**Background**

Technical colleges and training centres want to teach handling work on a full-size industrial arm. Students program it, run it into its limits and help to service it. The product is a floor-mounted six-axis handling arm with a suction tool, sold from a catalogue to schools and small workshops. We build teaching machinery and plan 300 arms a year. It is a middle-priced product.

**Goals**

- Carry 12 kg, with its centre of mass within 100 mm of the tool flange's centre.
- Reach at least 1,500 mm from the vertical main axis to the wrist centre, and swing through at least 300 degrees.
- Turn at 110 degrees/s or more on the three main axes, and at 300 or more on the three wrist axes.
- Return to a taught point within 0.1 mm either way.
- Pick up flat pieces of up to 1 kg with the suction tool supplied.
- Hold its pose when power fails, and still know its position afterwards.
- Survive an overrun at full speed and load on any axis without damage to the main structure.
- Let a technician change any motor without parting the arm's links, and find every axis's zero again without measuring equipment.

**Constraints**

- Mass: 250 kg at most.
- Floor plate: four M16 anchors on a 335 mm square.
- Tool interface: ISO 9409-1-50-4-M6.
- An existing cabinet supplies six servo drives and vacuum. The power and signal plugs must not be interchangeable.
- Indoor workshop with dust and splashes: IP54. Exercises run up to six hours a day, so continuous ratings count.
- We cannot pay off dies or hard moulds at this volume. Two fitters assemble each arm with one hoist.

---

**What 12 kg at full stretch asks**

I set the shoulder 160 mm ahead of the main axis, the upper arm at 770 mm, and the wrist centre 725 mm along and 145 mm above the elbow. The reach is 160 + 770 + √(725² + 145²) = 1,669 mm.

The shoulder, J2, has the hardest continuous duty. I estimate the moving masses at 42 kg for the upper arm, 26 for the elbow, 16 for the forearm and 6 for the wrist. Level and stretched, with the load 100 mm past the flange, they ask (42 × 0.35 + 26 × 0.82 + 16 × 1.28 + 6 × 1.53 + 12 × 1.74) × 9.81 = about 850 N m. The same sum at the elbow, J3, gives about 250 N m.

**Where the elbow motor goes**

A parallel link would keep the J3 motor down at the shoulder. On the elbow, motor and reducer weigh 11.8 kg and cost J2 11.8 × 9.81 × 0.77 = 89 N m, a tenth of its rating. The link would add a rod with its own bearings, and would restrict how far the arm folds. I accept the 89 N m and put the motor on the elbow.

The upper arm stands to one side of the shoulder. The J2 and J3 reducers bolt to its inner face, and the cables enter and leave through its outer face.

**Six drives**

All motors are bought servos with brakes and absolute encoders.

| Axis | Ratio | Needed, N m | Rated, N m | Speed, degrees/s |
|---|---|---|---|---|
| J1 | 117.6 | inertia only | 900 | 145 |
| J2 | 121 | 850 | 920 | 130 |
| J3 | 126 | 250 | 412 | 150 |
| J4 | 66.7 | 27 | 76 | 360 |
| J5 | 80 | 27 | 63 | 330 |
| J6 | 50 | 12 | 25 | 500 |

The wrist figures are the payload's share: 12 × 9.81 × 0.23 m for J4 and J5, and 0.10 m for J6. At J2 the motor gives 9.55 × 121 = 1,156 N m, or about 920 after a fifth is lost, and its reducer is rated at 1,000.

J1 to J3 use cycloidal reducers and J4 to J6 strain-wave units. Each has its own main bearing, on which the joint turns; only J5 has a second one, on the other side of the wrist.

**Keeping the middle of J1 and J4 open**

A motor on the J1 axis would force the cables outside, where a 340 degree swing drags them round the base. I stand it beside the axis instead. It drives a hollow reducer through 25 and 80 teeth, and a steel tube with a 52 mm bore carries the lines. The bundle is 46 mm across.

J4 follows the same idea. Its motor sits 77 mm above the axis in the elbow box and drives a hollow unit by belt. Five lines pass through a 30 mm sleeve to the forearm.

**A wrist that stays narrow**

A motor placed straight on the J5 reducer would end at least 64 + 8 + 126 = 198 mm from the centre line. With both wrist motors inside the forearm and a belt in each cheek, the side covers end at 115 mm. J6 then needs a cross shaft and a mitre pair inside the wrist. Tilting J5 turns the flange by a fiftieth of the tilt, which the controller must cancel.

**Iron below, aluminium from the elbow on**

Base, turret and upper arm are sand castings in ductile iron. Patterns suit 300 a year, and a casting lets the upper arm flare from a waist of 100 mm to a 230 mm hub without jigs and welding. Even if the drive's full 2,500 N m peak reached the waist, its 8.5 mm walls would see about 30 MPa. Stiffness decides, and the same section in aluminium would bend more than twice as far.

Elbow housing, forearm and wrist body load J2 with their weight, so they are A356. The forearm's root is estimated at 130 MPa at J3's peak, still to be tested. As-cast metal yields near 80 MPa, so these three are heat treated to T6, at about 180. Fatigue allows only about 60, so the root must be thickened or J3's everyday peaks capped.

The castings carry draft and machining stock, and their cores leave through openings that other parts close later. Collar, hub and neck are round and are turned from 6061. Flat covers and motor plates are laser-cut steel.

**Letting students hit the end**

A stretched arm turning on J1 has about 134 kg m². At 145 degrees/s that is ½ × 134 × 2.53² = 430 J. A soft 30 mm pin in the base takes it by bending about 15 degrees. Its plastic moment is 30³/6 × 355 = 1,600 N m. J1's peak of 2,450 N m, pushing at 190 mm radius and 55 mm above the root, brings only 710.

J2 meets 60 mm polyurethane buffers, each reckoned at 500 J against 401 J from speed and gravity. J3 has two block buffers of 152 J against 139, but the rotor (1.15 kg, 54 mm across) adds ½ × 0.00042 × (126 × 2.62)² = 23 J, so they are too small. J4 has a soft dowel in a track.

J5 and J6 have no hard stops and rely on the controller. So J5 needs buffered stops on the fork, to be sized for full speed with 12 kg and the motor's rotor. J6 needs none: no line runs through it, and it can turn on without end. That would wind the hose round the tool's 36 mm stem, but J6's peak of 56 N m at 23 mm pulls with 2,400 N, and a push-in fitting lets go long before that. The piece then falls, so the cell needs a guard, which isn't in the model yet.

**Cables, air and plugs**

Ten lines loop past J2, and nine of them past J3, in 29 mm bore conduits. Each conduit is fast at one end and swivels on the joint's axis at the other. Ties, a clip and glands hold the lines on both sides of J1 to J4, so the twist spreads over half a metre or more.

Power enters by a size 16B connector with pins, signals by a 10B with sleeves, so neither takes the other's plug. Two lithium cells are to keep the encoders counting. The tool's hose runs outside from the forearm, 860 mm long where 760 is needed.

**Building and servicing it**

The turret goes onto the base by three M12 lifting threads, then come upper arm, elbow, neck and forearm. Pilots centre the links and diamond pins set their angles. The harness is drawn through, and the wrist is built into the open fork.

Every motor leaves from outside, J3's to J6's after one or two covers are removed. The driven belt pulleys have no flanges, so a slack belt slides off sideways with its motor. The brake leaves with the motor, and a stretched arm would then fall with 850 N m at J2 or 250 at J3. So load and tool come off first, and the arm is laid back: J2 goes to its rear end and J3 to its upper end, and each brake in turn is released until the joint sinks the last degree onto its buffer. The upper arm now leans 60 degrees back, and the forearm points 35 degrees below level behind it. Their weight presses J2 onto its buffer with (42 × 0.30 + 26 × 0.67 + 16 × 1.00 + 6 × 1.21) × 9.81 = about 520 N m, and J3 with (16 × 0.34 + 6 × 0.54) × 9.81 = about 85. Some 115 N at the wrist would lift the forearm off again, so hands stay off it while the J3 motor is out. If a dead motor leaves the arm in another pose, a hoist must hold it there by a sling before the motor is loosened. Afterwards a 6 × 6 mm key in a pair of notches finds each axis's zero.

**Check against the brief**

- Payload: not shown at J2, where 850 of 920 N m leaves only 8% on estimated masses; weigh the links, and fit a larger drive if the sum fails. J3 to J6 are met, at 61% of their rating or less; the tilting loads on the main bearings are to be tested.
- Reach and swing: met, 1,669 mm and 340 degrees.
- Speed: met in short moves, 130 degrees/s at the slowest main axis and 330 at the slowest wrist axis. At these speeds all six motors run above their rated speed. J2's passes it at 2,000 rpm, or 99 degrees/s, so its full torque is not continuous above that.
- Six hours a day: the exercises' mean torque and heat have to be worked out.
- Repeatability: to be tested.
- Suction tool: met for a level lift, 42 N against 9.8 N; the acceleration allowed with a piece is still to be worked out. It is not a 12 kg tool.
- Power failure: position is to be kept by the cells, which are missing from the model, as are their holders; their life at 1 mA must be worked out. The J2 brake must hold 850/121 = 7 N m, to be tested.
- Overrun: missed on J5 and at both ends of J3, whose buffers must grow; J6 turns on and loses only its hose. J1, J2 and J4 are to be tested: their hand sums leave out the motors' rotors. The blow on the castings must be worked out too: J2's buffer averages 500 J / 20 mm × 148 mm = 3,700 N m, above the drive's peak. The J1 pin and the J4 dowel bend, and must be replaced after a hit. Folded down, the tool can touch the upper arm inside J3's range, and the forearm can touch the turret or upper arm once the buffer is squeezed, so the controller must guard that region. It can't halt an overrun, so J3's lower stop must act earlier, by an angle still to be worked out, with buffers sized for the rotor too; the arm will fold less far. With the upper arm below level, the forearm can still meet the base or the floor before any stop on J3, and there the controller stays the only guard.
- Motor change: met by calculation, with the arm laid back on its J2 and J3 buffers; a J2 or J3 motor that dies in another pose needs a hoist. Zeros: met, with 6 mm notches on all six axes.
- Mass: estimated at 220 kg, to be weighed.
- Anchors and tool flange: met, four 18 mm holes on a 335 mm square and four M6 on a 50 mm circle.
- Plugs: met, size 16B against 10B.
- IP54: to be tested; several sheet covers rely on sealant.
- Volume and tooling: met with patterns and no dies. Assembly by two fitters with one hoist: to be tested. Price: not costed.

Two limits remain. J6 stays within half a turn while this tool is fitted, for the hose's sake. The leads run unbroken from the base, so replacing one means drawing it through every link up to its motor.

The model below doesn't yet have the earlier J3 stop, the larger J3 buffers, the stops on J5, the lithium cells with their holders or the guard. No arm should go to a school until all are in.

design.py (build123d, millimetres) builds the pieces and their assembly, and ends with product, the parts list, where each made piece names the folder of its shop programs. Its other words: bodies: what moves as one, the first standing still; joins: how the copies of a body hold; joints: a tree, each at 0 in the pose drawn; couples: gears, screws, belts and cables; cables: drawn only; order: each copy with the way it comes from, and how far; show: about six seconds of the product at work; stands: false if it is held, hung or bolted down; mounted: what a wall, door or bench holds; yearly: how many are made in a year; spec: the ratings, loads, sizes and flows of such a product; drives: what moves each axis; tools: tool points with their payload. Part 1 of 5:

FILE: design.py
"""Six-axis handling arm of 12 kg with a suction tool. The arm points along -x."""

import math
from functools import cache
from typing import NamedTuple

from build123d import *


# ---------------------------------------------------------------- kinds of feature

class Holes(NamedTuple):
    """A pattern that goes in against the normal of its face. kind: drill, ream or tap (both blind), ream through or tap through."""
    face: Plane
    spots: list
    d: float
    depth: float
    kind: str = "drill"
    sink: tuple = ()  # counterbore: diameter, depth
    pitch: float = 0  # if not coarse


class Seat(NamedTuple):
    """A stepped bore: (diameter, depth) from the mouth inward. The steps listed in fits are H7 and have a lead-in."""
    face: Plane
    steps: list
    fits: tuple = ()
    lead: float = 0.8


class Flat(NamedTuple):
    """A machined face under so much stock: round (diameter), bounded (width, height, corner radius) or open (width, height)."""
    face: Plane
    size: tuple
    stock: float


class Track(NamedTuple):
    """A slot with round ends along a circle, which runs so many degrees each way from its middle."""
    face: Plane
    r: float
    middle: float
    half: float
    width: float
    depth: float


class Round(NamedTuple):
    """A turned piece along z: (diameter, from, to) outside and inside, with chamfered edges and blended shoulders."""
    outside: list
    inside: list = []
    edge: float = 0.5
    blend: float = 0


class Tab(NamedTuple):
    """A bent tab for a cable tie, under two neighbouring screws; its tongue stands a gap from the axis of their pattern."""
    screws: Holes
    gap: float
    length: float


class Dowel(NamedTuple):
    """A diamond pin. Its head stands on z = 0, and bears on two lands that look along y."""
    head: float
    height: float
    shank: float
    depth: float
    land: float
    lead: float


class Socket(NamedTuple):
    """A heavy connector on the base's plate."""
    y: float
    screws: float  # apart, along its length
    poles: tuple  # across and along
    spacing: tuple
    pins: bool


class Motor(NamedTuple):
    frame: float
    flange: float
    stator: float  # lengths behind the mounting face: to the brake, to the encoder, to the end
    brake: float
    length: float
    pilot: float
    pilot_height: float
    pcd: float
    screw: float
    shaft: float
    reach: float  # shaft end before the mounting face
    key: tuple
    plug: tuple  # width, height


class Reducer(NamedTuple):
    """z = 0 is the flange's face on the input side; the output looks along +z."""
    flange: tuple  # diameter, thickness
    bolts: tuple  # circle, count, thread
    rear: tuple  # diameter, length
    front: tuple  # diameter, top
    output: tuple  # diameter, top
    taps: tuple  # circle, count, thread
    bore: float


def up(z, x=0, y=0):
    return Plane((x, y, z), (1, 0, 0), (0, 0, 1))


def down(z, x=0, y=0):
    return Plane((x, y, z), (1, 0, 0), (0, 0, -1))


def far(y, x=0, z=0):
    return Plane((x, y, z), (1, 0, 0), (0, 1, 0))


def near(y, x=0, z=0):
    return Plane((x, y, z), (1, 0, 0), (0, -1, 0))


def rear(x, y=0, z=0):
    return Plane((x, y, z), (0, 1, 0), (1, 0, 0))


def front(x, y=0, z=0):
    return Plane((x, y, z), (0, 1, 0), (-1, 0, 0))


def swung(face, angle, x=0, y=0, z=0):
    """The face turned about its normal, and then shifted along its new axes."""
    return Plane(face.location * Rot(0, 0, angle) * Pos(x, y, z))


def polar(r, angle):
    return r * math.cos(math.radians(angle)), r * math.sin(math.radians(angle))


def ring(circle, count, *_):
    """Evenly spaced spots that straddle the face's x axis."""
    return [polar(circle / 2, (k + 0.5) * 360 / count) for k in range(count)]


def grid(xs, ys):
    return [(x, y) for x in xs for y in ys]


def corners(x, y):
    return grid((-x, x), (-y, y))


# ---------------------------------------------------------------- standards

PITCH = {3: 0.5, 4: 0.7, 5: 0.8, 6: 1, 8: 1.25, 10: 1.5, 12: 1.75}  # ISO 261 coarse
CLEAR = {3: 3.4, 4: 4.5, 5: 5.5, 6: 6.6, 8: 9, 10: 11, 12: 13.5}  # ISO 273 medium
HEAD = {3: (5.5, 2.5), 4: (7, 3), 5: (8.5, 4), 6: (10, 5), 8: (13, 6), 10: (16, 8), 12: (18, 10)}  # ISO 4762: head, socket
SINK = {4: (8, 4.5), 5: (9.5, 5.5), 6: (11, 6.5), 8: (14.5, 8.5), 10: (17.5, 10.5)}  # counterbores
KEYWAY = {4: (2.5, 1.8), 5: (3, 2.3), 6: (3.5, 2.8), 8: (4, 3.3)}  # DIN 6885: depth in the shaft, in the hub
G14 = (13.16, 1.337)  # ISO 228 pipe thread
DRAFT, STOCK, PLAY = 1.5, 3, 0.03
REAM_ROOM = 1  # drilled depth under a blind reamed hole
K6, END_FLOAT = 0.01, 0.5  # inner rings are pressed on; outer rings slide in H7, and those of the gear and support bearings float
CORD, GLAND = 3, (4, 2.3)  # O-ring cord; width and depth of its recess
THIN_CORD, THIN_GLAND, THIN_LEAD = 1.5, (1.9, 1.15), 0.3  # with the lead-in of the bore under it
GREASE_RING, DRAIN_RING = (10, 14, 1), (12, 16, 1.5)  # DIN 7603
GASKET, SQUEEZED = 1, 0.8
SHEET = 2
LEAD_D, POWER_D, EARTH_D, EARTH_CORE_D, HOSE_D = 6, 10, 4, 2.5, 10
CORE_D, CORE_RING = 8, 9.5  # the J3 power cable, and the circle of the nine lines that lie round it
BUNDLE_D = 2 * CORE_RING + LEAD_D
CONDUIT_D, CONDUIT_BORE = 34.5, 29  # NW29, which the lines fill to 44 %
CONDUIT_R, CONDUIT_BOW = 65, 45  # its bends, and how far each loop bows aside; a loop turns as one with its gland
ENTRY_THREAD, ENTRY_HOLE, ENTRY_SEAT, ENTRY_L = (40, 1.5, 9), 40.3, 20, 40  # its fittings; it ends on their seat
CLAW_AT, CLAW_L, CLAW = 10, 3, 0.5  # their claws catch behind a rib so far from its end
LEAD_GLANDS, LEAD_GLAND_IN = {POWER_D: (20, 24, 24), LEAD_D: (12, 15, 19)}, 6.5  # thread, spanner size, height; length of thread
TAB_W, TAB_HEAD, TIE = 16, 4, (4.8, 1.3)  # cable ties and their tabs
# A straight 6 x 6 gauge key drops into the notches of two links when their axis is at zero. Both floors lie at one radius, which is listed by axis
NOTCH_W, NOTCH_DEPTH, NOTCH_L, NOTCH_LUG = 6, 3.5, 7, 18
NOTCH_FLOOR = {1: 138.5, 2: 110.5, 3: 85, 4: 70.5, 5: 68.5, 6: 45.5}


def zero_notch(face, axis, angle, aside=0, depth=NOTCH_DEPTH):
    """In a rim, from the face that looks at the other link."""
    return Flat(swung(face, angle, NOTCH_FLOOR[axis] + depth, aside, -NOTCH_L), (2 * depth, NOTCH_W, 1.5), NOTCH_L)


def drain(face, sunk, length):
    """The thread of a grease outlet under its spot face, and the passage behind it"""
    thread, _, _ = DRAIN_RING
    return Holes(face, [(0, 0)], thread, sunk + 14, "tap", (20, sunk), 1.5), Holes(face, [(0, 0)], thread - 1.5, length)


# ---------------------------------------------------------------- axes and pose

SHOULDER_X, SHOULDER_Z = -160, 500
UPPER_ARM, ELBOW_RISE, FOREARM, WRIST_TO_FLANGE = 770, 145, 725, 130
LEAN, DIP, ROLL, BEND = 8, 4, 34, 95  # upper arm back, forearm down, forearm rolled, tool down
J2_RANGE, J3_RANGE, J4_RANGE, OVERRUN = (-140, 60), (-80, 155), 170, 1  # back from upright, up from level, each way; the stops lie a degree beyond

BASE = Location()
SHOULDER = Pos(SHOULDER_X, 0, SHOULDER_Z)
ARM = SHOULDER * Rot(0, LEAN, 0)
ARM_TOP = ARM * Pos(0, 0, UPPER_ARM)
ELBOW = ARM_TOP * Rot(0, -LEAN - DIP, 0)
FORK = ELBOW * Pos(-FOREARM, 0, ELBOW_RISE) * Rot(ROLL, 0, 0)
WRIST = FORK * Rot(0, 90 - BEND, 0)

# ---------------------------------------------------------------- bought drives

SERVO_130 = Motor(130, 14, 118, 160, 200, 110, 6, 145, 8, 24, 50, (8, 7, 32), (30, 40))  # J1 and J2
SERVO_100 = Motor(100, 12, 96, 130, 157, 95, 5, 115, 8, 19, 45, (6, 6, 25), (22, 20))  # J3
SERVO_80 = Motor(80, 8, 76, 104, 128, 70, 3, 90, 5, 19, 35, (6, 6, 20), (18, 12))  # J4
SERVO_60 = Motor(60, 7, 76, 104, 126, 50, 3, 70, 4, 14, 30, (5, 5, 16), (15, 7))  # J5 and J6
MOTOR_SHOULDER = 8  # height of the shaft's shoulder

J1_UNIT = Reducer((250, 25), (230, 12, 10), (200, 20), (205, 45), (170, 53), (130, 9, 12), 81)  # hollow cycloidal
J2_UNIT = Reducer((208, 24), (190, 16, 8), (170, 30), (165, 36), (140, 42), (108, 12, 10), 31)  # cycloidal
J3_UNIT = Reducer((159, 20), (145, 16, 6), (125, 24), (120, 34), (104, 42), (76, 9, 8), 27)  # cycloidal
J4_UNIT = Reducer((147, 11), (132, 12, 5), (115, 32.5), (115, 24), (97, 25), (72, 12, 5), 45)  # hollow strain wave 32; its rim is painted with the arm
J5_UNIT = Reducer((110, 8), (100, 12, 4), (90, 0), (90, 19), (76, 26), (57, 12, 4), 25)  # short strain wave 25
J6_UNIT = Reducer((90, 8), (80, 12, 3), (70, 13), (70, 16), (60, 19), (46, 8, 4), 27)  # short strain wave 20
J1_RATIO, J2_RATIO, J3_RATIO, J4_RATIO, J5_RATIO, J6_RATIO = 36.75, 121, 126, 50, 80, 50
# Each link is centred by a pilot and clocked by a diamond pin, which is relieved toward the pilot, so that their distance may stray.
# The pins are pressed into the links on the bench, down to their heads, and slide into the reducers
DOWEL, SMALL_DOWEL = Dowel(8, 10, 6, 9, 1.6, 1.2), Dowel(5, 5, 4, 6, 1, 0.8)
DOWEL_GRIP, DOWEL_PLAY, DOWEL_RELIEF, DOWEL_ROOM = 0.02, 0.01, 30, 1  # p6 shank and g6 head; slant of the head's flats; room past each end
DOWELS = {J1_UNIT: (DOWEL, 0), J2_UNIT: (DOWEL, 180), J3_UNIT: (DOWEL, 160), J4_UNIT: (SMALL_DOWEL, 0), J5_UNIT: (SMALL_DOWEL, 0), J6_UNIT: (SMALL_DOWEL, 0)}
DOWEL_SPOTS = {unit: [polar(unit.taps[0] / 2, angle)] for unit, (_, angle) in DOWELS.items()}  # between two screws of each output
FACE_RING = {J1_UNIT: 100, J2_UNIT: 70, J3_UNIT: 50}  # O-ring in the carrier's face
THIN_FACE_RING, J5_REAR_RING = {J5_UNIT: 66, J6_UNIT: 34}, 70  # in the output's face, and behind the J5 case
OUTPUT_PILOT, PILOT_L = {J4_UNIT: 56, J6_UNIT: 34}, 5  # recess in the output, and the pilot that enters it

BELT_PITCH, BELT_W, BELT_BACK, BELT_LAND = 5, 9, 1.17, 0.57  # HTD 5M
BELT_TOOTH = [(0.58, 1.94), (1.07, 1.61), (1.44, 0.97), (1.6, 0)]  # half a tooth: along the belt, under the land
GROOVE_DEPTH, GROOVE_R, GROOVE_TIP, GROOVE_FLARE = 2.16, 1.56, 0.48, 7  # HTD 5M groove: depth, radius of root and tips, slant of each flank
PULLEY_HUB, PULLEY_RIM, PULLEY_FACE = 8, 1.5, 11
PULLEY_MID = PULLEY_HUB + PULLEY_RIM + PULLEY_FACE / 2
J4_TEETH, WRIST_TEETH = (30, 40), (24, 24)  # motor, driven
J4_CENTRES, J5_CENTRES, J6_CENTRES = 77, 220, 290  # belts of 330, 560 and 700


def pulley_rim(teeth):
    return teeth * BELT_PITCH / (2 * math.pi) - BELT_LAND


# ---------------------------------------------------------------- base

FOOT, FOOT_T, ANCHORS = 375, 24, 335
BASE_TOP, DECK_UNDER, J1_FACE = 190, 160, 185
PEDESTAL = [(0, -STOCK), (170, -STOCK), (168, FOOT_T), (128, 172, 14), (110, 173, 4), (108, BASE_TOP + STOCK), (0, BASE_TOP + STOCK)]
PEDESTAL_ROOM = [(0, -STOCK), (159, -STOCK), (158, FOOT_T), (120, 161, 8), (84, 161), (78, DECK_UNDER - STOCK), (0, DECK_UNDER - STOCK)]
BOX_END, BOX_W, BOX_H, BASE_WALL = 313, 284, 160, 10
PANEL_Z, PANEL, PANEL_T, PANEL_WINDOW = 80, (270, 146, 6), 5, (236, 112, 10)
BASE_SOLE = Flat(down(0, (BOX_END - FOOT / 2) / 2), (BOX_END + FOOT / 2 + 16, FOOT + 6), STOCK)
SOLE_PLATE, BOX_FLOOR = 344, 19
SOLE_RECESS = Seat(down(0), [(SOLE_PLATE + 2, 6.5)])
SOLE_TAPS = Holes(down(SOLE_RECESS.steps[0][1]), ring(333, 6), 4, 7.5, "tap")
OUTLET_X, OUTLET_Z, OUTLET_FOOT, SKIRT_R, J1_NOTCH_X = 11, 176, 43, 142, -12  # old grease leaves under the reducer, through the post of the zero notch
OUTLET_POST = (-26, 28, 100, 145, 90)  # its sides, its back and front, and its foot
BASE_CROWN = Flat(up(BASE_TOP, 0, 20), (220, 260), STOCK)
J1_DRAIN = drain(far(SKIRT_R + 2, OUTLET_X, OUTLET_Z), 30, SKIRT_R + 2 - OUTLET_FOOT)
J1_OUTLET = Flat(up(OUTLET_Z, OUTLET_X, OUTLET_FOOT - 4.5), (9, 16, 4), J1_FACE - OUTLET_Z)
BASE_NOTCH = zero_notch(up(BASE_TOP), 1, 90, -J1_NOTCH_X)
BASE_UNDER = Flat(down(DECK_UNDER), (158,), STOCK)
BASE_REAR = Flat(rear(BOX_END, 0, PANEL_Z), (BOX_W, BOX_H + 6), 6)
J1_RECESS = Seat(up(BASE_TOP), [(J1_UNIT.output[0], BASE_TOP - J1_FACE)], (0,))
TUBE_D, TUBE_TOP = 60, 324
TUBE_SEAT = Seat(down(DECK_UNDER), [(TUBE_D + 2 * GLAND[0], GLAND[1]), (TUBE_D, J1_FACE - DECK_UNDER)], (1,))
J1_BOLTS = Holes(down(DECK_UNDER), ring(*J1_UNIT.taps), CLEAR[12], J1_FACE - DECK_UNDER)
J1_DOWEL = Holes(down(DECK_UNDER), DOWEL_SPOTS[J1_UNIT], DOWEL.shank, J1_FACE - DECK_UNDER, "ream through")
TUBE_TAPS = Holes(down(DECK_UNDER), ring(80, 4), 4, 9, "tap")
ANCHOR_HOLES = Holes(up(FOOT_T), corners(ANCHORS / 2, ANCHORS / 2), 18, FOOT_T, sink=(34, 2))  # for M16
FOOT_DOWELS = Holes(up(FOOT_T), grid((-130, 130), (-170,)), 12, FOOT_T, "ream through")
# The J1 stop is a crush pin in a polyurethane sleeve: it holds the drive's 2450 N m, and bends 15 degrees to take the 430 J of an overrun at full speed.
J1_STOP_D, J1_STOP_X, J1_STOP_Z, J1_STOP_IN, J1_STOP_OUT, J1_SLEEVE = 30, 190, 168, 45, 70, (29, 42)
J1_STOP = Round([(J1_STOP_D + 0.06, -J1_STOP_IN, J1_STOP_OUT)], [], 1.5)
J1_STOP_TAP = Holes(up(J1_STOP_OUT), [(0, 0)], 12, 20, "tap")  # for pulling a bent pin
J1_STOP_BOSS, J1_STOP_UNDER, J1_STOP_RIB = 64, 114, 14  # a rib across the box carries the boss
J1_STOP_PAD = Flat(up(J1_STOP_Z, J1_STOP_X), (J1_STOP_BOSS + 8,), STOCK)
J1_STOP_SEAT = Seat(J1_STOP_PAD.face, [(J1_STOP_D, J1_STOP_IN)], (0,))
PANEL_TAPS = Holes(BASE_REAR.face, grid((-127, -42, 42, 127), (-65, 65)), 5, 10, "tap")
PANEL_AT = rear(BOX_END + SQUEEZED, 0, PANEL_Z)
# The two heavy connectors differ in size and gender, so neither takes the other's plug: 16B with pins for the motors, 10B with sleeves for the encoders.
SOCKETS = [Socket(-32, 103, (4, 10), (6, 6), True), Socket(-88, 83, (6, 7), (4, 6), False)]
SOCKET_W, SOCKET_T, SOCKET_BACK = 43, 4, 12
SOCKET_HOLES = {socket: corners(16, socket.screws / 2) for socket in SOCKETS}
SOCKET_CUTOUTS = {socket: (35, socket.screws - 21, 3) for socket in SOCKETS}
SOCKET_TAPS = Holes(up(PANEL_T), [(socket.y + a, b) for socket, spots in SOCKET_HOLES.items() for a, b in spots], 4, PANEL_T, "tap through")
UNION_THREAD = (16, 1)
AIR_TAP = Holes(up(PANEL_T), [(10, 40)], UNION_THREAD[0], PANEL_T, "tap through", pitch=UNION_THREAD[1])
# A brass bar inside the plate has one terminal for each earth conductor.
EARTH_BAR, EARTH_BAR_AT, EARTH_BAR_HOLES = (10, 86, 10), (29, -10), grid((0,), (-38, 38))
EARTH_WAYS, EARTH_WAY_D = [6.5 * (k - 4.5) for k in range(10)], 4.5
EARTH_TAPS = Holes(up(PANEL_T, *EARTH_BAR_AT), EARTH_BAR_HOLES, 5, PANEL_T, "tap through")
BASE_EARTH_TAP = Holes(rear(J1_STOP_X + J1_STOP_RIB / 2 - 2, 60, J1_STOP_UNDER + 7), [(0, 0)], 5, J1_STOP_RIB - 2, "tap through")  # the casting's own earth screw, on a bare seat of the rib
BASE_EARTH_FLAT = Flat(swung(BASE_EARTH_TAP.face, 0, 0, -7), (26, 28, 9), 2)
TOOTHED_T = 0.6
EARTH_STACK = 3.2  # a lug and a plain washer between two toothed washers
LID_Y, LID, LID_WINDOW, LID_HOLES = 76, (80, 102, 6), (60, 82, 7), corners(34, 45)
LID_TAPS = Holes(up(PANEL_T, LID_Y), LID_HOLES, 4, PANEL_T, "tap through")
BOARD, BOARD_T, BOARD_HOLES, BOARD_HOLE = (56, 78, 5), 1.6, corners(23.5, 34), 3.2
STANDOFF_D, STANDOFF_L = 4.2, 8
STANDOFF_HOLES = Holes(up(SHEET), BOARD_HOLES, STANDOFF_D, SHEET)
BOARD_PLUG, CELLS, PEG_D = (0, -33), grid((-10, 10), (7,)), 2.6
CELL_PEGS = [(x + 6 * way, y + 23.2 * way) for x, y in CELLS for way in (-1, 1)]  # locate the cell holders
TUBE_FLANGE = 6
CABLE_TUBE = Round([(90, -TUBE_FLANGE, 0), (TUBE_D - PLAY, 0, TUBE_TOP - DECK_UNDER)], [(52, -TUBE_FLANGE, TUBE_TOP - DECK_UNDER)], 1)
TUBE_HOLES = Holes(down(-TUBE_FLANGE), TUBE_TAPS.spots, CLEAR[4], TUBE_FLANGE)
BASE_TAB_TAPS = Holes(Plane((J1_STOP_X + J1_STOP_BOSS / 2, 0, PANEL_Z), (0, 0, 1), (1, 0, 0)), grid((42,), (20, -20)), 4, 9, "tap")  # behind the stop's boss
BASE_TAB_FLAT = Flat(swung(BASE_TAB_TAPS.face, 0, 34), (28, J1_STOP_BOSS + 20, 9), STOCK)
TURRET_RING = 18  # the circle of the four leads of J1 and J2, round the arm's bundle
BASE_TAB = Tab(BASE_TAB_TAPS, TURRET_RING + POWER_D / 2 + 0.1, 56)  # keeps the twist of J1 from the sockets, and leaves it half a metre of cable

# ---------------------------------------------------------------- turret

SKIRT_Z, J1_SEAT_Z, DECK_Z, J1_MOTOR_X = 205, 238, 326, 105
TURRET_DISC = [(0, 195), (SKIRT_R, 195), (SKIRT_R, 254, 8), (102, 276, 8), (100, 302, 10), (48, 320), (0, 324)]
DECK = [(-36, DECK_Z + 5), (175, DECK_Z + 5), (175, 300, 4), (150, 286, 6), (138, 250), (-36, 250)]
DECK_SIDES = (70, 104)
BARREL_R, J2_MOTOR_Y, J2_SEAT_Y, BARREL_END = 115, -117, 8, 42
BARREL = [(0, J2_MOTOR_Y - STOCK), (88, J2_MOTOR_Y - STOCK), (93, -112, 3), (97, -44, 30), (BARREL_R - 0.5, -14, 12), (BARREL_R, 0), (BARREL_R - 1.2, BARREL_END + STOCK), (0, BARREL_END + STOCK)]
J2_MOTOR_WALL = 23
BARREL_ROOM = [(0, J2_MOTOR_Y + J2_MOTOR_WALL), (84, J2_MOTOR_Y + J2_MOTOR_WALL, 4), (87, -24, 4), (0, -24)]
FEED_RIB, FEED_RIB_R, FEED_RIB_TURNS = (24, 62, 5), 70, (45, 180)  # along the barrel; they feed the motor's wall as the casting freezes
NOSE_TIP, NOSE_ANGLE = 154, -154  # of the neck: radius, and angle from upright
# The arm's lug meets a polyurethane buffer square on at each end of J2, which takes 500 J in 20 mm, two fifths of its height.
# An overrun at full speed and reach with 12 kg brings 301 J, and gravity up to 100 J more.
BUFFER, BUFFER_Y, STOP_R, J2_LUG_SIDES = (60, 50, 10, 18), 38, 148, {1: 6, -1: 34}  # diameter, height, stud and its length; +1 is the rear
STOP_TIP, STOP_END, STOP_FLOOR, STOP_THICK = STOP_R + BUFFER[0] / 2 + 1, BUFFER_Y + BUFFER[0] / 2, BUFFER_Y - BUFFER[0] / 2 - 4, 32
STOP_ROOTS, STOP_HEEL = {1: 20, -1: 5}, 80  # where the back of each lug runs into the barrel, and where its part beside the hub begins
STOP_FRAMES = {side: SHOULDER * Rot(0, end + side * OVERRUN, 0) for side, end in zip((-1, 1), J2_RANGE)}  # the arm as it touches
BUFFER_TAPS = {side: Holes(Plane(frame * (front if side > 0 else rear)(side * (J2_LUG_SIDES[side] + BUFFER[1]), BUFFER_Y, STOP_R).location), [(0, 0)], BUFFER[2], BUFFER[3] + 3, "tap")
               for side, frame in STOP_FRAMES.items()}
STOP_FLATS = {side: Flat(Plane(frame * far(STOP_FLOOR, side * (J2_LUG_SIDES[side] + BUFFER[1] - 9.5), STOP_R + 3).location), (19, BUFFER[0] + 24, 9), STOP_END - STOP_FLOOR)
              for side, frame in STOP_FRAMES.items()}
TURRET_NECK_SIDES, NECK_WEB = (86, 38), 7
NECK_POCKET = [(-124, 296, 8), (-58, 338, 8), (-62, 406, 8), (-140, 372, 30), (-186, 366, 6)]
J1_LUG = [(-205, 209, 4), (-130, 209), (-130, 246), (-205, 240, 4)]
J1_LUG_HALF = [(-210, 10), (-180, 10), (-140, 25), (-128, 25)]  # seen from above
GEAR_Z, GEAR_W, GEAR_MODULE, GEAR_TEETH, PINION_TEETH, BACKLASH = 266, 20, 2, 80, 25, 0.1
GEAR_BEARING, GEAR_BEARING_Z, TUBE_SEAL, TUBE_SEAL_Z = (80, 100, 10), 292, (TUBE_D, 80, 8), 304  # 6816 and lip seal
GEAR_ROOM, PINION_ROOM, PINION_FLOOR = 174, 64, 259
TURRET_SOLE = Flat(down(SKIRT_Z), (2 * SKIRT_R + 4, 2 * SKIRT_R + 4), 6)
J1_SEAT = Seat(down(SKIRT_Z), [(J1_UNIT.flange[0] + 4, J1_SEAT_Z - SKIRT_Z), (J1_UNIT.rear[0] + 2 * GLAND[0], J1_SEAT_Z - SKIRT_Z + GLAND[1]), (J1_UNIT.rear[0], 55)], (2,))
GEAR_SEAT = Seat(down(GEAR_BEARING_Z), [(GEAR_BEARING[1], GEAR_BEARING[2] + END_FLOAT), (94, TUBE_SEAL_Z - GEAR_BEARING_Z), (TUBE_SEAL[1], 20.5), (TUBE_D + 4, 40)], (0, 2))
J1_TAPS = Holes(down(J1_SEAT_Z), ring(*J1_UNIT.bolts), 10, 14, "tap")
TURRET_NOTCH = zero_notch(down(SKIRT_Z), 1, -90, J1_NOTCH_X)
J1_MOTOR_SEAT = Seat(up(DECK_Z, J1_MOTOR_X), [(SERVO_130.pilot + 2 * GLAND[0], GLAND[1]), (SERVO_130.pilot, SERVO_130.pilot_height + 1)], (1,))
J1_MOTOR_TAPS = Holes(J1_MOTOR_SEAT.face, ring(SERVO_130.pcd, 4), 8, 14, "tap")
# A cast duct closes the cable tube from above; all lines leave it through glands that grip them
DUCT_Z, DUCT, DUCT_ROOM, DUCT_NEAR, DUCT_FAR, DUCT_WALL, DUCT_COVER = 360, (76, 96, 7), (56, 68, 8), -70, 112, 8, (70, 89, 5)
DUCT_FLAT = Flat(far(DUCT_FAR, 0, DUCT_Z), (DUCT[0] + 6, DUCT[1] + 6, 9), STOCK)
DUCT_TAPS = Holes(DUCT_FLAT.face, corners(29, 39), 4, 8, "tap")
DUCT_TOP, DUCT_ROOF = DUCT_Z + DUCT[1] / 2 - 4, 16
GLAND_SPOTS = {POWER_D: [(TURRET_RING, 90), (-14, -44)], LEAD_D: [(-TURRET_RING, 90), (16, -44)]}  # for J1 and for J2
GLAND_TAPS = {d: Holes(up(DUCT_TOP), spots, LEAD_GLANDS[d][0], DUCT_ROOF + 2, "tap through", pitch=1.5) for d, spots in GLAND_SPOTS.items()}
GLAND_FLATS = [Flat(up(DUCT_TOP, *spot), (LEAD_GLANDS[d][1] + 6,), 4) for d, spots in GLAND_SPOTS.items() for spot in spots]
J1_PLUG = Holes(far(DECK_SIDES[1], J1_MOTOR_X, 306), [(0, 0)], 10, 18, "tap", (16, 8), 1)  # grease in, over the pinion
J1_INLET = Holes(J1_PLUG.face, J1_PLUG.spots, 9, DECK_SIDES[1] - PINION_ROOM / 2 + 1)
# Three M12 threads lie round the centre of mass. Their eye bolts (340 kg each) go in only for the lift, with the arm leaned back and the forearm folded down
LIFT_BOSS, LIFT_SWING = 30, 35  # DIN 580 M12: its collar, and the room in which its ring of 54 turns
LIFT_EAR, LIFT_Y = (155, SERVO_130.frame / 2 + LIFT_SWING), -24
LIFT_EAR_END = LIFT_EAR[1] + LIFT_BOSS / 2 + 2
LIFT_TAPS = [Holes(up(SHOULDER_Z + BARREL_R + 6, SHOULDER_X, LIFT_Y), [(0, 0)], 12, 23.5, "tap"), Holes(up(DECK_Z), grid(LIFT_EAR[:1], (-LIFT_EAR[1], LIFT_EAR[1])), 12, 23.5, "tap")]
LIFT_FLAT = Flat(LIFT_TAPS[0].face, (LIFT_BOSS + 12, 12 - 2 * LIFT_Y, 9), STOCK)
DECK_FLAT = Flat(up(DECK_Z, 112), (146, 2 * LIFT_EAR_END + 12, 9), 6)
HUB_R = 115
J2_END = Flat(far(BARREL_END, SHOULDER_X, SHOULDER_Z), (2 * HUB_R + 5,), STOCK)
BARREL_NOTCH = zero_notch(J2_END.face, 2, 180)
J2_SEAT = Seat(J2_END.face, [(J2_UNIT.flange[0] + 2, BARREL_END - J2_SEAT_Y), (J2_UNIT.rear[0] + 2 * GLAND[0], BARREL_END - J2_SEAT_Y + GLAND[1]), (J2_UNIT.rear[0], 67)], (2,))
J2_TAPS = Holes(far(J2_SEAT_Y, SHOULDER_X, SHOULDER_Z), ring(*J2_UNIT.bolts), 8, 17, "tap")
J2_MOTOR_FLAT = Flat(near(J2_MOTOR_Y, SHOULDER_X, SHOULDER_Z), (184,), STOCK)
J2_MOTOR_SEAT = Seat(J2_MOTOR_FLAT.face, [J1_MOTOR_SEAT.steps[0], (SERVO_130.pilot, J2_MOTOR_WALL + 1)], (1,))
J2_MOTOR_TAPS = J1_MOTOR_TAPS._replace(face=J2_MOTOR_FLAT.face)
J2_PLUG = Holes(J2_MOTOR_FLAT.face, [(0, 75)], 10, J2_MOTOR_WALL, "tap through", pitch=1)  # grease
SUN = Round([(80, 225 - GEAR_Z, -7), (120, -7, 0), (72 - PLAY, 0, 3)], [(64, 225 - GEAR_Z, 3)])  # input of the J1 reducer
CENTRE_GEAR = Round([(GEAR_MODULE * (GEAR_TEETH + 2), 0, GEAR_W), (86, GEAR_W, GEAR_BEARING_Z - GEAR_Z), (GEAR_BEARING[0] + K6, GEAR_BEARING_Z - GEAR_Z, 36)], [(72, 0, 4), (64, 4, 36)])
GEAR_HOLES = Holes(up(GEAR_W), ring(104, 6), CLEAR[6], GEAR_W, sink=SINK[6])
PINION_L, PINION_W, PINION_STEP, END_WASHER = 54, 24, 42.5, (30, 3)
PINION = Round([(40, 0, PINION_L - PINION_W), (GEAR_MODULE * (PINION_TEETH + 2), PINION_L - PINION_W, PINION_L)], [(SERVO_130.shaft, 0, PINION_STEP), (END_WASHER[0] + 1, PINION_STEP, PINION_L)])

# ---------------------------------------------------------------- upper arm

# along the arm, half width, inner face, outer face
ARM_ROWS = [(0, 104, 58, 126), (60, 95, 62, 152), (120, 74, 82, 186), (180, 61, 102, 207), (260, 55, 110, 215),
            (400, 50, 107, 211), (560, 51, 97, 199), (660, 57, 90, 176), (720, 63, 88, 153), (UPPER_ARM, 66, 88, 138)]
ARM_EDGE, ARM_WALL = 14, 8
HUB_FACE, HUB_FLOOR, CAP_Y, TOP_R, TOP_WAIST, TOP_FACE, TOP_FLOOR = 45, 75, 146, 72, 62, 58, 82
HUB = [(0, 36), (HUB_R, 36), (HUB_R, 132, 12), (90, 148), (70, 156), (0, 156)]
HUB_ROOM = [(0, HUB_FLOOR + STOCK), (68, HUB_FLOOR + STOCK), (80, 58, 6), (106, 58, 6), (106, 124, 8), (88, 134, 6), (69, 134), (69, 183), (0, 183)]
TOP_HUB = [(0, 50), (TOP_WAIST, 50), (TOP_WAIST, 88), (TOP_R, 92), (TOP_R, 147, 6), (50, 156), (0, 156)]
TOP_ROOM = [(0, TOP_FLOOR + STOCK), (50, TOP_FLOOR + STOCK), (50, 183), (0, 183)]
J2_LUG_END = BUFFER_Y - BUFFER[0] / 2
J2_LUG = [(J2_LUG_END, HUB_R + 4, 4), (HUB_FACE, HUB_R + 4), (HUB_FACE + 4, HUB_R - 8), (104, HUB_R - 8), (108, 182), (J2_LUG_END, STOP_TIP - 3, 16)]  # it stands on the hub and the beam
# The J3 stop is a bar in a slot of the elbow. Its two polyurethane buffers meet the milled ends of a segment on the arm; each takes 152 J and 15 kN in 20 mm,
# two fifths of its height. An overrun at full speed with 12 kg brings 84 J, and gravity up to 55 J more; the drive's peak is 12.7 kN.
J3_STOP, J3_STOP_Z, J3_STOP_Y, J3_STOP_SUNK = (50, 136, 22), -94, -50, 10
ELBOW_BUFFER, ELBOW_BUFFER_R = (32, 30, 50), 81  # radial, along J3, height
ELBOW_BUFFER_TURN, ELBOW_BUFFER_OUT = 35, 10  # each stands square to a radius so far round from the bar, and ends so far past it
ELBOW_BUFFER_HOLES = Holes(up(ELBOW_BUFFER[2]), grid((0,), (-7, 7)), CLEAR[4], ELBOW_BUFFER[2], sink=(SINK[4][0], ELBOW_BUFFER[2] - 9))
J3_SEGMENT_R, J3_SEGMENT, J3_SEGMENT_END = 96, [(0, 8), (140, 76), (140, 140), (-15, 140)], 88  # as cast
J3_ENDS = [Flat(swung(near(J3_SEGMENT_END, 0, UPPER_ARM), -90 - end - side * (OVERRUN + ELBOW_BUFFER_TURN), ELBOW_BUFFER_R + 2, side * (22 - ELBOW_BUFFER_OUT)), (50, 44, 7), J3_SEGMENT_END - TOP_FACE)
           for side, end in zip((-1, 1), J3_RANGE)]
HATCH_Z, HATCH_Y, HATCH, HATCH_WINDOW = 380, 217, (66, 170, 12), (46, 130, 14)
ARM_BOSS_Y, ARM_BOSS_D, CLIP_Z, ARM_EARTH_Z = 142, 14, 338, 422  # behind the hatch: the bundle's clip, and the arm's earth screw
ARM_BOSS_TAPS = Holes(far(ARM_BOSS_Y), grid((0,), (-CLIP_Z, -ARM_EARTH_Z)), 5, 11, "tap")
ARM_BOSS_FLATS = [Flat(far(ARM_BOSS_Y, 0, z), (ARM_BOSS_D + 6,), STOCK) for z in (CLIP_Z, ARM_EARTH_Z)]
P_CLIP_W, P_CLIP_T, P_CLIP_LINER, P_CLIP_REACH = 12, 0.8, 1.6, 20  # DIN 3016
CLIP_RISE = BUNDLE_D / 2 + P_CLIP_LINER + P_CLIP_T
HUB_INNER = Flat(near(HUB_FACE), (2 * HUB_R + 3,), 6)
TOP_INNER = Flat(near(TOP_FACE, 0, UPPER_ARM), (2 * J3_SEGMENT_R + 4,), 5)
J2_RECESS = Seat(HUB_INNER.face, [(J2_UNIT.output[0], J2_SEAT_Y + J2_UNIT.output[1] - HUB_FACE), (FACE_RING[J2_UNIT] - 8, 23)], (0,))  # with a sump for old grease
J3_SEAT_Y = 20
J3_RECESS = Seat(TOP_INNER.face, [(J3_UNIT.output[0], J3_SEAT_Y + J3_UNIT.output[1] - TOP_FACE), (FACE_RING[J3_UNIT] - 8, 18)], (0,))
HUB_CAP, TOP_CAP = 168, 128
HUB_OUTER = Flat(far(CAP_Y), (HUB_CAP + 4,), 24)
TOP_OUTER = Flat(far(CAP_Y, 0, UPPER_ARM), (TOP_CAP + 4,), 14)
HUB_BED = Flat(far(HUB_FLOOR), (136,), STOCK)
TOP_BED = Flat(far(TOP_FLOOR, 0, UPPER_ARM), (98,), STOCK)
J2_BOLTS = Holes(HUB_BED.face, ring(*J2_UNIT.taps), CLEAR[10], 25)
J3_BOLTS = Holes(TOP_BED.face, ring(*J3_UNIT.taps), CLEAR[8], 20)
J2_DOWEL = Holes(HUB_BED.face, DOWEL_SPOTS[J2_UNIT], DOWEL.shank, J2_BOLTS.depth, "ream through")
J3_DOWEL = Holes(TOP_BED.face, DOWEL_SPOTS[J3_UNIT], DOWEL.shank, J3_BOLTS.depth, "ream through")
DRAIN_RIB = 26  # carries the J2 outlet through the hub's room
J2_DRAIN = drain(rear(HUB_R, HUB_FLOOR - J2_BOLTS.depth / 2), 6, HUB_R - J2_RECESS.steps[1][0] / 2 + 1)
J3_DRAIN = drain(rear(TOP_WAIST, TOP_FLOOR - J3_BOLTS.depth / 2, UPPER_ARM), 5, TOP_WAIST - J3_RECESS.steps[1][0] / 2 + 1)
HUB_NOTCH, TOP_NOTCH = zero_notch(HUB_INNER.face, 2, 180), zero_notch(TOP_INNER.face, 3, 45, depth=J3_SEGMENT_R - NOTCH_FLOOR[3])
HUB_CAP_TAPS = Holes(HUB_OUTER.face, ring(154, 4), 4, 12, "tap through")
TOP_CAP_TAPS = Holes(TOP_OUTER.face, ring(115, 4), 4, 8, "tap")
HATCH_FLAT = Flat(far(HATCH_Y, 0, HATCH_Z), (HATCH[0] + 12, HATCH[1] + 12, 9), 4)
HATCH_TAPS = Holes(HATCH_FLAT.face, corners(24, 74), 4, 8, "tap")

# ---------------------------------------------------------------- elbow

BOX_FRONT, BOX_REAR, BOX_UNDER, BOX_TOP, BOX_SIDE, BOX_EDGE, ELBOW_WALL = -128, 44, 98, 277, 82, 16, 7
ELBOW_R, ELBOW_END, J3_MOTOR_Y = 90, 55, -84
ELBOW_WEB = [(BOX_FRONT + 2, 130), (BOX_FRONT + 2, 66, 20), (-84, -20), (70, 40), (40, 100), (30, 130)]
WEB_SIDES = (BOX_SIDE, 50)
WEB_ROOM = [(-116, 125), (-116, 70, 12), (-88, 12), (-30, 60), (20, 80), (20, 125)]
ELBOW_ROOM = [(0, -63), (46, -63), (78, -50, 10), (79, -13, 6), (0, -13)]
PADS_X, PAD_W, PAD_L, PAD_Z = (-82, -10), 34, 96, 290
COVER_R, COVER_FRONT, COVER_SLANT, COVER_L, COVER_WALL, COVER_EDGE = 85, -103, 70, 167, 4, 6
COVER_EARS, EAR_R, EAR_T = [polar(94, 25), polar(94, -55), polar(80, 222), (-42, 94)], 8, 8
J4_BOSS_R, J4_SEAT_X, J4_BELT_X, J4_PLATE_X, J4_PLATE_T = 74, -160, -108, -88, 6
J4_MOTOR_Z = ELBOW_RISE + J4_CENTRES
J4_POSTS, J4_RIB_Y, J4_RIB_T = corners(47, 22), 42, 10  # a rib under each screw of the motor plate: its inner face and thickness
HOOD_Z, HOOD, HOOD_WINDOW, HOOD_T, HOOD_H = 189, (156, 170, 12), (128, 156, 8), 5, 40
HOOD_BULGE = (132, 162, 28)
PORT_AT, PORT_D, PORT_WINDOW = far(85, -50, 195), 82, 58  # harness entry, so far forward that its gland clears the upper arm with the J3 buffer fully squeezed
PORT_PAD = (20, 16)  # width, and depth under the port's face, of a pad from the rear frame that feeds the port's rim as the casting freezes
J3_END = Flat(far(ELBOW_END), (2 * ELBOW_R + 4,), STOCK)
ELBOW_NOTCH = zero_notch(J3_END.face, 3, -45)
J3_SEAT = Seat(J3_END.face, [(J3_UNIT.flange[0] + 2, ELBOW_END - J3_SEAT_Y), (J3_UNIT.rear[0] + 2 * GLAND[0], ELBOW_END - J3_SEAT_Y + GLAND[1]), (J3_UNIT.rear[0], 69)], (2,))
J3_TAPS = Holes(far(J3_SEAT_Y), ring(*J3_UNIT.bolts), 6, 11.5, "tap")
J3_MOTOR_FLAT = Flat(near(J3_MOTOR_Y), (216, 216), STOCK)
J3_MOTOR_SEAT = Seat(J3_MOTOR_FLAT.face, [(SERVO_100.pilot + 2 * THIN_GLAND[0], THIN_GLAND[1]), (SERVO_100.pilot, 25)], (1,), THIN_LEAD)
J3_MOTOR_TURN = 135
J3_MOTOR_TAPS = Holes(J3_MOTOR_FLAT.face, [polar(SERVO_100.pcd / 2, 90 * k) for k in range(4)], 8, 16, "tap")
J3_PLUG = Holes(J3_MOTOR_FLAT.face, [polar(62, 45)], 10, 30, "tap through", pitch=1)  # grease
COVER_TAPS = Holes(J3_MOTOR_FLAT.face, COVER_EARS, 4, 10, "tap")
LEAD_WINDOW = Holes(J3_MOTOR_FLAT.face, [(-70, 68)], 24, 16)  # for the J3 cables
J4_FLAT = Flat(front(J4_SEAT_X, 0, ELBOW_RISE), (2 * J4_BOSS_R + 4,), 5)
J4_SEAT = Seat(J4_FLAT.face, [(J4_UNIT.rear[0], 46)], (0,))
J4_TAPS = Holes(J4_FLAT.face, ring(*J4_UNIT.bolts), 5, 12, "tap")
HOOD_FLAT = Flat(rear(BOX_REAR, 0, HOOD_Z), (HOOD[0] + 10, HOOD[1] + 10), 5)
HOOD_TAPS = Holes(HOOD_FLAT.face, grid((-70.5, 70.5), (-60, 0, 60)), 4, 9, "tap")
J4_POST_FLAT = Flat(rear(J4_PLATE_X, 0, J4_MOTOR_Z), (112, 72, 4), STOCK)
J4_POST_TAPS = Holes(J4_POST_FLAT.face, J4_POSTS, 5, 12, "tap")
J4_PLATE = (108, 78, 6)
PAD_FLAT = Flat(up(PAD_Z, sum(PADS_X) / 2), (120, PAD_L + 4), 4)
PAD_TAPS = Holes(up(PAD_Z), grid(PADS_X, (-32, 32)), 6, 10, "tap")
PORT_FLAT = Flat(PORT_AT, (PORT_D + 8,), STOCK)
PORT_TAPS = Holes(PORT_AT, ring(68, 4), 4, 10, "tap through")
J3_STOP_BOSS = (80, 52)  # width; length each way
J3_STOP_SLOT = Flat(down(J3_STOP_Z), (J3_STOP[0] + 0.1, 2 * J3_STOP_BOSS[1] + 24, 9), J3_STOP_SUNK)
J3_STOP_TAPS = [Holes(down(J3_STOP_Z), [(0, 2)], 10, 18, "tap"), Holes(down(J3_STOP_Z), [(0, -38)], 10, -J3_STOP_Z - J3_SEAT.steps[0][0] / 2, "tap through")]
J3_STOP_HOLES = Holes(down(-J3_STOP[2]), [taps.spots[0] for taps in J3_STOP_TAPS], CLEAR[10], J3_STOP[2], sink=SINK[10])
J3_NOSE_RISE = 18
J3_NOSE_SEATS = [Plane(Pos(0, 0, -J3_STOP_Z) * Rot(0, -side * ELBOW_BUFFER_TURN, 0)
                       * Plane((side * (ELBOW_BUFFER_OUT - ELBOW_BUFFER[2]), J3_STOP_Y + J3_STOP[1] - ELBOW_BUFFER[1] / 2, -ELBOW_BUFFER_R), (0, 0, -1), (side, 0, 0)).location) for side in (1, -1)]
J3_NOSE_TAPS = [Holes(seat, ELBOW_BUFFER_HOLES.spots, 4, 9, "tap") for seat in J3_NOSE_SEATS]
COVER_RIM = Flat(down(0), (220, 220), STOCK)
COVER_HOLES = Holes(up(EAR_T), COVER_EARS, CLEAR[4], EAR_T, sink=(8, 1))
HOOD_RIM = Flat(down(0), HOOD[:2], STOCK)
HOOD_HOLES = Holes(up(HOOD_T), HOOD_TAPS.spots, CLEAR[4], HOOD_T, sink=(8, 1))

COLLAR_L, HUB_GAP, HUB_T, NECK_FLANGE, NECK_D = 28, 3, 25, 16, 82
COLLAR_X = J4_SEAT_X - J4_UNIT.flange[1]
J4_SEAM = (141, 3)  # the groove between the reducer's rim and the elbow: diameter, width
J4_OUTPUT_X = J4_SEAT_X - J4_UNIT.output[1]
J4_HUB_L = J4_OUTPUT_X - (COLLAR_X - COLLAR_L - HUB_GAP - HUB_T)
FOREARM_REAR = 380
NECK_L = FOREARM - FOREARM_REAR + J4_OUTPUT_X - J4_HUB_L
J4_SEAL = (90, 110, 12)
COLLAR = Round([(2 * J4_BOSS_R, 0, COLLAR_L)], [(J4_UNIT.front[0] + 0.1, 0, 13.5), (100, 13.5, COLLAR_L - J4_SEAL[2]), (J4_SEAL[1], COLLAR_L - J4_SEAL[2], COLLAR_L)], 1)
COLLAR_HOLES = Holes(up(COLLAR_L), J4_TAPS.spots, CLEAR[5], COLLAR_L, sink=(SINK[5][0], 9))
# The J4 stop is a soft dowel in the collar that meets the solid ends of a track in the hub. It holds the drive's 216 N m,
# and at 400 N m bends in its relief to take the 30 J of an overrun at full speed
J4_STOP_R, J4_STOP_PIN, J4_STOP_OUT, J4_STOP_AT = 65, (10, 35), 10, 90
COLLAR_STOP = Holes(up(COLLAR_L), [polar(J4_STOP_R, J4_STOP_AT)], J4_STOP_PIN[0] - DOWEL_GRIP, COLLAR_L, "ream through")  # grips the dowel
COLLAR_RELIEF = Track(up(COLLAR_L), J4_STOP_R, J4_STOP_AT, 3.5, J4_STOP_PIN[0] + 2, 8)
J4_TRACK = Track(down(J4_HUB_L - HUB_T), J4_STOP_R, -J4_STOP_AT, J4_RANGE, J4_STOP_PIN[0] + 2, J4_STOP_OUT - HUB_GAP + 1)
COLLAR_NOTCH, J4_HUB_NOTCH = zero_notch(up(COLLAR_L), 4, -J4_STOP_AT), zero_notch(J4_TRACK.face, 4, J4_STOP_AT)
SEAL_SLEEVE = Round([(J4_SEAL[0], 1, J4_HUB_L - HUB_T)], [(84, 1, J4_HUB_L - HUB_T)], 0.8)  # the lip's hardened and ground track
SLEEVE_D, SLEEVE_BORE, SLEEVE_FLANGE, SLEEVE_L = 34, 30, 4, 120
J4_HUB = Round([(OUTPUT_PILOT[J4_UNIT] - PLAY, -PILOT_L, 0), (SEAL_SLEEVE.inside[0][0] + 0.08, 0, J4_HUB_L - HUB_T), (2 * J4_BOSS_R, J4_HUB_L - HUB_T, J4_HUB_L)],
               [(46, -PILOT_L, 3), (SLEEVE_D, 3, J4_HUB_L - 14), (56, J4_HUB_L - 14, J4_HUB_L)], 0.8)
J4_HUB_HOLES = Holes(up(J4_HUB_L), ring(*J4_UNIT.taps), CLEAR[5], J4_HUB_L, sink=(SINK[5][0], J4_HUB_L - 28))
NECK_CIRCLE, FORK_CIRCLE = 116, 66
J4_HUB_TAPS = Holes(up(J4_HUB_L), ring(NECK_CIRCLE, 8), 6, 12, "tap")
J4_DOWEL = Holes(down(0), DOWEL_SPOTS[J4_UNIT], SMALL_DOWEL.shank, SMALL_DOWEL.depth + DOWEL_ROOM, "ream")
J4_HUB_DOWEL = Holes(up(J4_HUB_L), [(NECK_CIRCLE / 2, 0)], DOWEL.shank, DOWEL.depth + DOWEL_ROOM, "ream")

SLEEVE = Round([(SLEEVE_D - 0.1, -SLEEVE_L, 0), (54, 0, SLEEVE_FLANGE)], [(SLEEVE_BORE, -SLEEVE_L, SLEEVE_FLANGE)], 0.6)
SLEEVE_TAPS = Holes(up(J4_HUB_L - 14), ring(44, 3), 3, 7, "tap")
SLEEVE_HOLES = Holes(up(SLEEVE_FLANGE), SLEEVE_TAPS.spots, CLEAR[3], SLEEVE_FLANGE)
NECK = Round([(56 - PLAY, -4, 0), (2 * J4_BOSS_R, 0, NECK_FLANGE), (NECK_D, NECK_FLANGE, NECK_L), (52 - PLAY, NECK_L, NECK_L + 4)], [(46, -4, NECK_L + 4)], 0.8, 5)
NECK_HOLES = Holes(up(NECK_FLANGE), J4_HUB_TAPS.spots, CLEAR[6], NECK_FLANGE, sink=SINK[6])
NECK_TAPS = Holes(up(NECK_L), ring(FORK_CIRCLE, 8), 6, 13, "tap")
NECK_DOWELS = [Holes(up(NECK_FLANGE), J4_HUB_DOWEL.spots, DOWEL.head, NECK_FLANGE, "ream through"), J4_DOWEL._replace(face=up(NECK_L), spots=[(FORK_CIRCLE / 2, 0)])]
NECK_TAB = Tab(NECK_TAPS, 2, 34)  # keeps the twist of J4 from the wrist motors' plugs
J4_INPUT = Round([(54 - PLAY, -39.5, -33), (44, -33, 23)], [(36, -39.5, 23)])  # input of the J4 reducer
J4_INPUT_X = J4_SEAT_X - J4_INPUT.outside[0][1]
J4_PULLEY_L = J4_BELT_X + PULLEY_FACE / 2 - J4_INPUT_X
J4_PULLEY_TOP = J4_PULLEY_L + 1.5  # a boss under the screws' heads keeps their tips 1 mm inside the input's flange
J4_PULLEY = Round([(2 * pulley_rim(J4_TEETH[1]), -3, J4_PULLEY_L), (54, J4_PULLEY_L, J4_PULLEY_TOP)], [(54, -3, 0), (36, 0, J4_PULLEY_TOP)], 0.3)
J4_PULLEY_HOLES = Holes(up(J4_PULLEY_TOP), ring(45, 6), CLEAR[4], J4_PULLEY_TOP)

# ---------------------------------------------------------------- forearm

FORK_R, FORK_END, FORK_CORNER, FORK_SIDE, FORK_GAP, CROTCH, FORK_WALL = 72, 372, 34, 84, 52, 176, 6
CHEEK_FLOOR, CHEEK_SEAT, LEDGE_Z, BELT_Y = 60, 64, 38.5, {1: 92, -1: 90}
SIDE_SCREWS, SIDE_BOSS = grid((28, 130, 232, 334), (-64.5, 64.5)), 6.5
CHEEK_BOSS = 9  # round each cover screw, slim enough to freeze with the wall
SIDE_RIM, SIDE_H, SIDE_SLOPE, SIDE_WALL = 8, 30, 40, 4
NOSE_X, NOSE_PLATE, NOSE_WINDOW = 170, (86, 108, 10), 78  # lets a driver reach the neck's screws
FORK_INSIDE = 364
WRIST_PLATE, WRIST_PLATE_T, PLATE_SLOTS, SLOT_TRAVEL = (68, 99, 5), 5, corners(22, 43.5), 4
TOP_PAD_TURN = 55
TOP_PAD_AT, TOP_PAD = up(FORK_R + 3, 258, 15).rotated((0, 0, TOP_PAD_TURN)), (80, 34, 16)  # the wall is thicker under eye bolt and union
CHEEKS = {side: (far(CHEEK_SEAT) if side > 0 else near(-CHEEK_SEAT)) for side in (1, -1)}  # +1 carries J5, -1 carries J6
MOTOR_X = {1: J5_CENTRES, -1: J6_CENTRES}
FORK_RIMS = {side: Flat(CHEEKS[side].offset(FORK_SIDE - CHEEK_SEAT).shift_origin(((FORK_END - FORK_R) / 2, side * FORK_SIDE, 0)), (FORK_END + FORK_R + 4, 2 * FORK_R + 4), 4) for side in CHEEKS}
CHEEK_FLATS = {side: Flat(CHEEKS[side], (J5_UNIT.flange[0] + 4,), STOCK) for side in CHEEKS}
CHEEK_BORES = {side: Seat(CHEEKS[side], [(J5_UNIT.front[0], 13)], (0,)) for side in CHEEKS}
CHEEK_TAPS = {side: Holes(CHEEKS[side], ring(J5_UNIT.bolts[0], J5_UNIT.bolts[1] if side > 0 else 6), 4, 7.2, "tap") for side in CHEEKS}
LEDGE_FLATS = {side: Flat(CHEEKS[side].shift_origin((MOTOR_X[side], side * CHEEK_SEAT, 0)), (WRIST_PLATE[0] + 10, 104, 6), STOCK) for side in CHEEKS}
LEDGE_TAPS = {side: Holes(LEDGE_FLATS[side].face, PLATE_SLOTS, 4, 10, "tap through") for side in CHEEKS}
SIDE_TAPS = {side: Holes(CHEEKS[side].offset(FORK_SIDE - CHEEK_SEAT), SIDE_SCREWS, 4, 10, "tap") for side in CHEEKS}
FORK_ROOT = Flat(rear(FOREARM_REAR), (100,), 5)
FORK_SEAT = Seat(FORK_ROOT.face, [(52, 20)], (0,))
FORK_BACK = Flat(front(FORK_INSIDE), (82,), STOCK)
FORK_BOLTS = Holes(FORK_ROOT.face, NECK_TAPS.spots, CLEAR[6], FOREARM_REAR - FORK_INSIDE)
FORK_DOWEL = Holes(FORK_ROOT.face, NECK_DOWELS[1].spots, SMALL_DOWEL.head, FORK_BOLTS.depth, "ream through")
CHEEK_NOTCH = Flat(up(NOTCH_FLOOR[5], 0, -FORK_GAP), (NOTCH_W, 2 * NOTCH_L + 4, 1.5), NOTCH_DEPTH)
NOSE_FLAT = Flat(front(NOSE_X), (90, 128, 9), 4)
NOSE_TAPS = Holes(NOSE_FLAT.face, corners(28, 44), 4, 8, "tap")
TOP_STEP_X, TOP_STEP = 241, (86, 96, 10)  # the raised land round the eye bolt and the union
TOP_PAD_FLAT = Flat(up(TOP_PAD_AT.origin.Z, TOP_STEP_X), (TOP_STEP[0] + 8, TOP_STEP[1] + 8, 9), 2)
EQUIPMENT_TAPS, EQUIPMENT_BOSS = Holes(up(FORK_R), grid((291, 336), (-34, 34)), 5, 8, "tap"), (11, 14)  # for the user's valves; each is blind in a boss inside
TOP_PAD_T, EYE_BOSS = 14, (20, 23)
EYE_TAP = Holes(TOP_PAD_AT, [(-22, 0)], 8, 15, "tap")  # lifts the forearm, not the robot
UNION_TAP = Holes(TOP_PAD_AT, [(22, 0)], UNION_THREAD[0], TOP_PAD_T, "tap through", pitch=UNION_THREAD[1])
SIDE_FACE = Flat(down(0, (FORK_END - FORK_R) / 2), FORK_RIMS[1].size, STOCK)
SIDE_HOLES = Holes(up(24), SIDE_SCREWS, CLEAR[4], 24, sink=(8, 16))

# ---------------------------------------------------------------- wrist

WRIST_R, WRIST_SIDE, WRIST_NOSE_R, WRIST_NOSE, WRIST_MOUTH, WRIST_BED = 62, 50, 47, 90, 68, 36
SHAFT_BEARING, SUPPORT_BEARING = (15, 28, 7), (40, 52, 7)  # 6902 and 6808
MITRE_BACK, BEARING_AT, LIP, CLIP = 32, (37, 65), 34.5, (29.4, 1.3, 1.2)  # from the wrist centre; DIN 472 groove and ring
CLIP_AT, SHAFT_END = BEARING_AT[1] + SHAFT_BEARING[2], 105.5
SHAFT_SEAL, TRUNNION_END = (SERVO_60.shaft, SHAFT_BEARING[1], 7), 83  # keeps the gears' grease from the J6 belt
MITRE_MODULE, MITRE_TEETH, MITRE_FACE, MITRE_HUB, MITRE_BORE = 2, 20, 8, 28, 12
SHAFT_KEYS = [((4, 4, 12), MITRE_BORE, 23.5), (SERVO_60.key, SERVO_60.shaft, 95.5)]  # key, journal, middle
WRIST_SHAFT = Round([(MITRE_BORE - 0.01, 15, MITRE_BACK), (SHAFT_BEARING[0] + K6, MITRE_BACK, BEARING_AT[0] + SHAFT_BEARING[2]), (18, BEARING_AT[0] + SHAFT_BEARING[2], BEARING_AT[1]),
                     (SHAFT_BEARING[0] + K6, BEARING_AT[1], CLIP_AT + 1), (SERVO_60.shaft - 0.01, CLIP_AT + 1, SHAFT_END)], [], 0.3)
SHAFT_TAP = Holes(up(SHAFT_END), [(0, 0)], 5, 11, "tap")
# An end screw and washer draw the J6 wave generator against a spacer, and that against the bearing's inner ring.
J6_INPUT_AT, J6_WASHER = (WRIST_NOSE - J6_UNIT.rear[1], SHAFT_END + 0.5), (20, 3)
J6_SPACER = Round([(19, CLIP_AT, J6_INPUT_AT[0])], [(SHAFT_BEARING[0] + 0.1, CLIP_AT, J6_INPUT_AT[0])], 0.2)
WRIST_SIDES = {side: Flat(far(WRIST_SIDE) if side > 0 else near(-WRIST_SIDE), (2 * FORK_R + 4, 2 * WRIST_R + 4), 5) for side in CHEEKS}
# The J5 input takes the belt's pull on two bearings: one floats in the wrist's wall, and the input cover locates the other.
J5_REAR = CHEEK_SEAT + J5_UNIT.flange[1]
J5_SUNK, J5_CORE = WRIST_SIDE - J5_REAR + J5_UNIT.output[1], 20
J5_BEARING_AT = (WRIST_SIDE - J5_SUNK - SHAFT_BEARING[2] - END_FLOAT / 2, J5_REAR)
J5_RECESS = Seat(WRIST_SIDES[1].face, [(J5_UNIT.output[0], J5_SUNK), (SHAFT_BEARING[1], J5_SUNK + SHAFT_BEARING[2] + END_FLOAT), (24, WRIST_SIDE - WRIST_BED)], (0, 1), 0.5)
# A lip seal behind that bearing keeps the reducer's grease from the J5 belt; it is pressed in from inside, against the cover's rim.
J5_SEAL, J5_SEAL_TOP, J5_LONGER = (SERVO_60.shaft, 24, 5), 12.5, BELT_Y[1] - BELT_Y[-1]
J5_KEY = (*SHAFT_KEYS[1][:2], SHAFT_KEYS[1][2] + J5_LONGER)
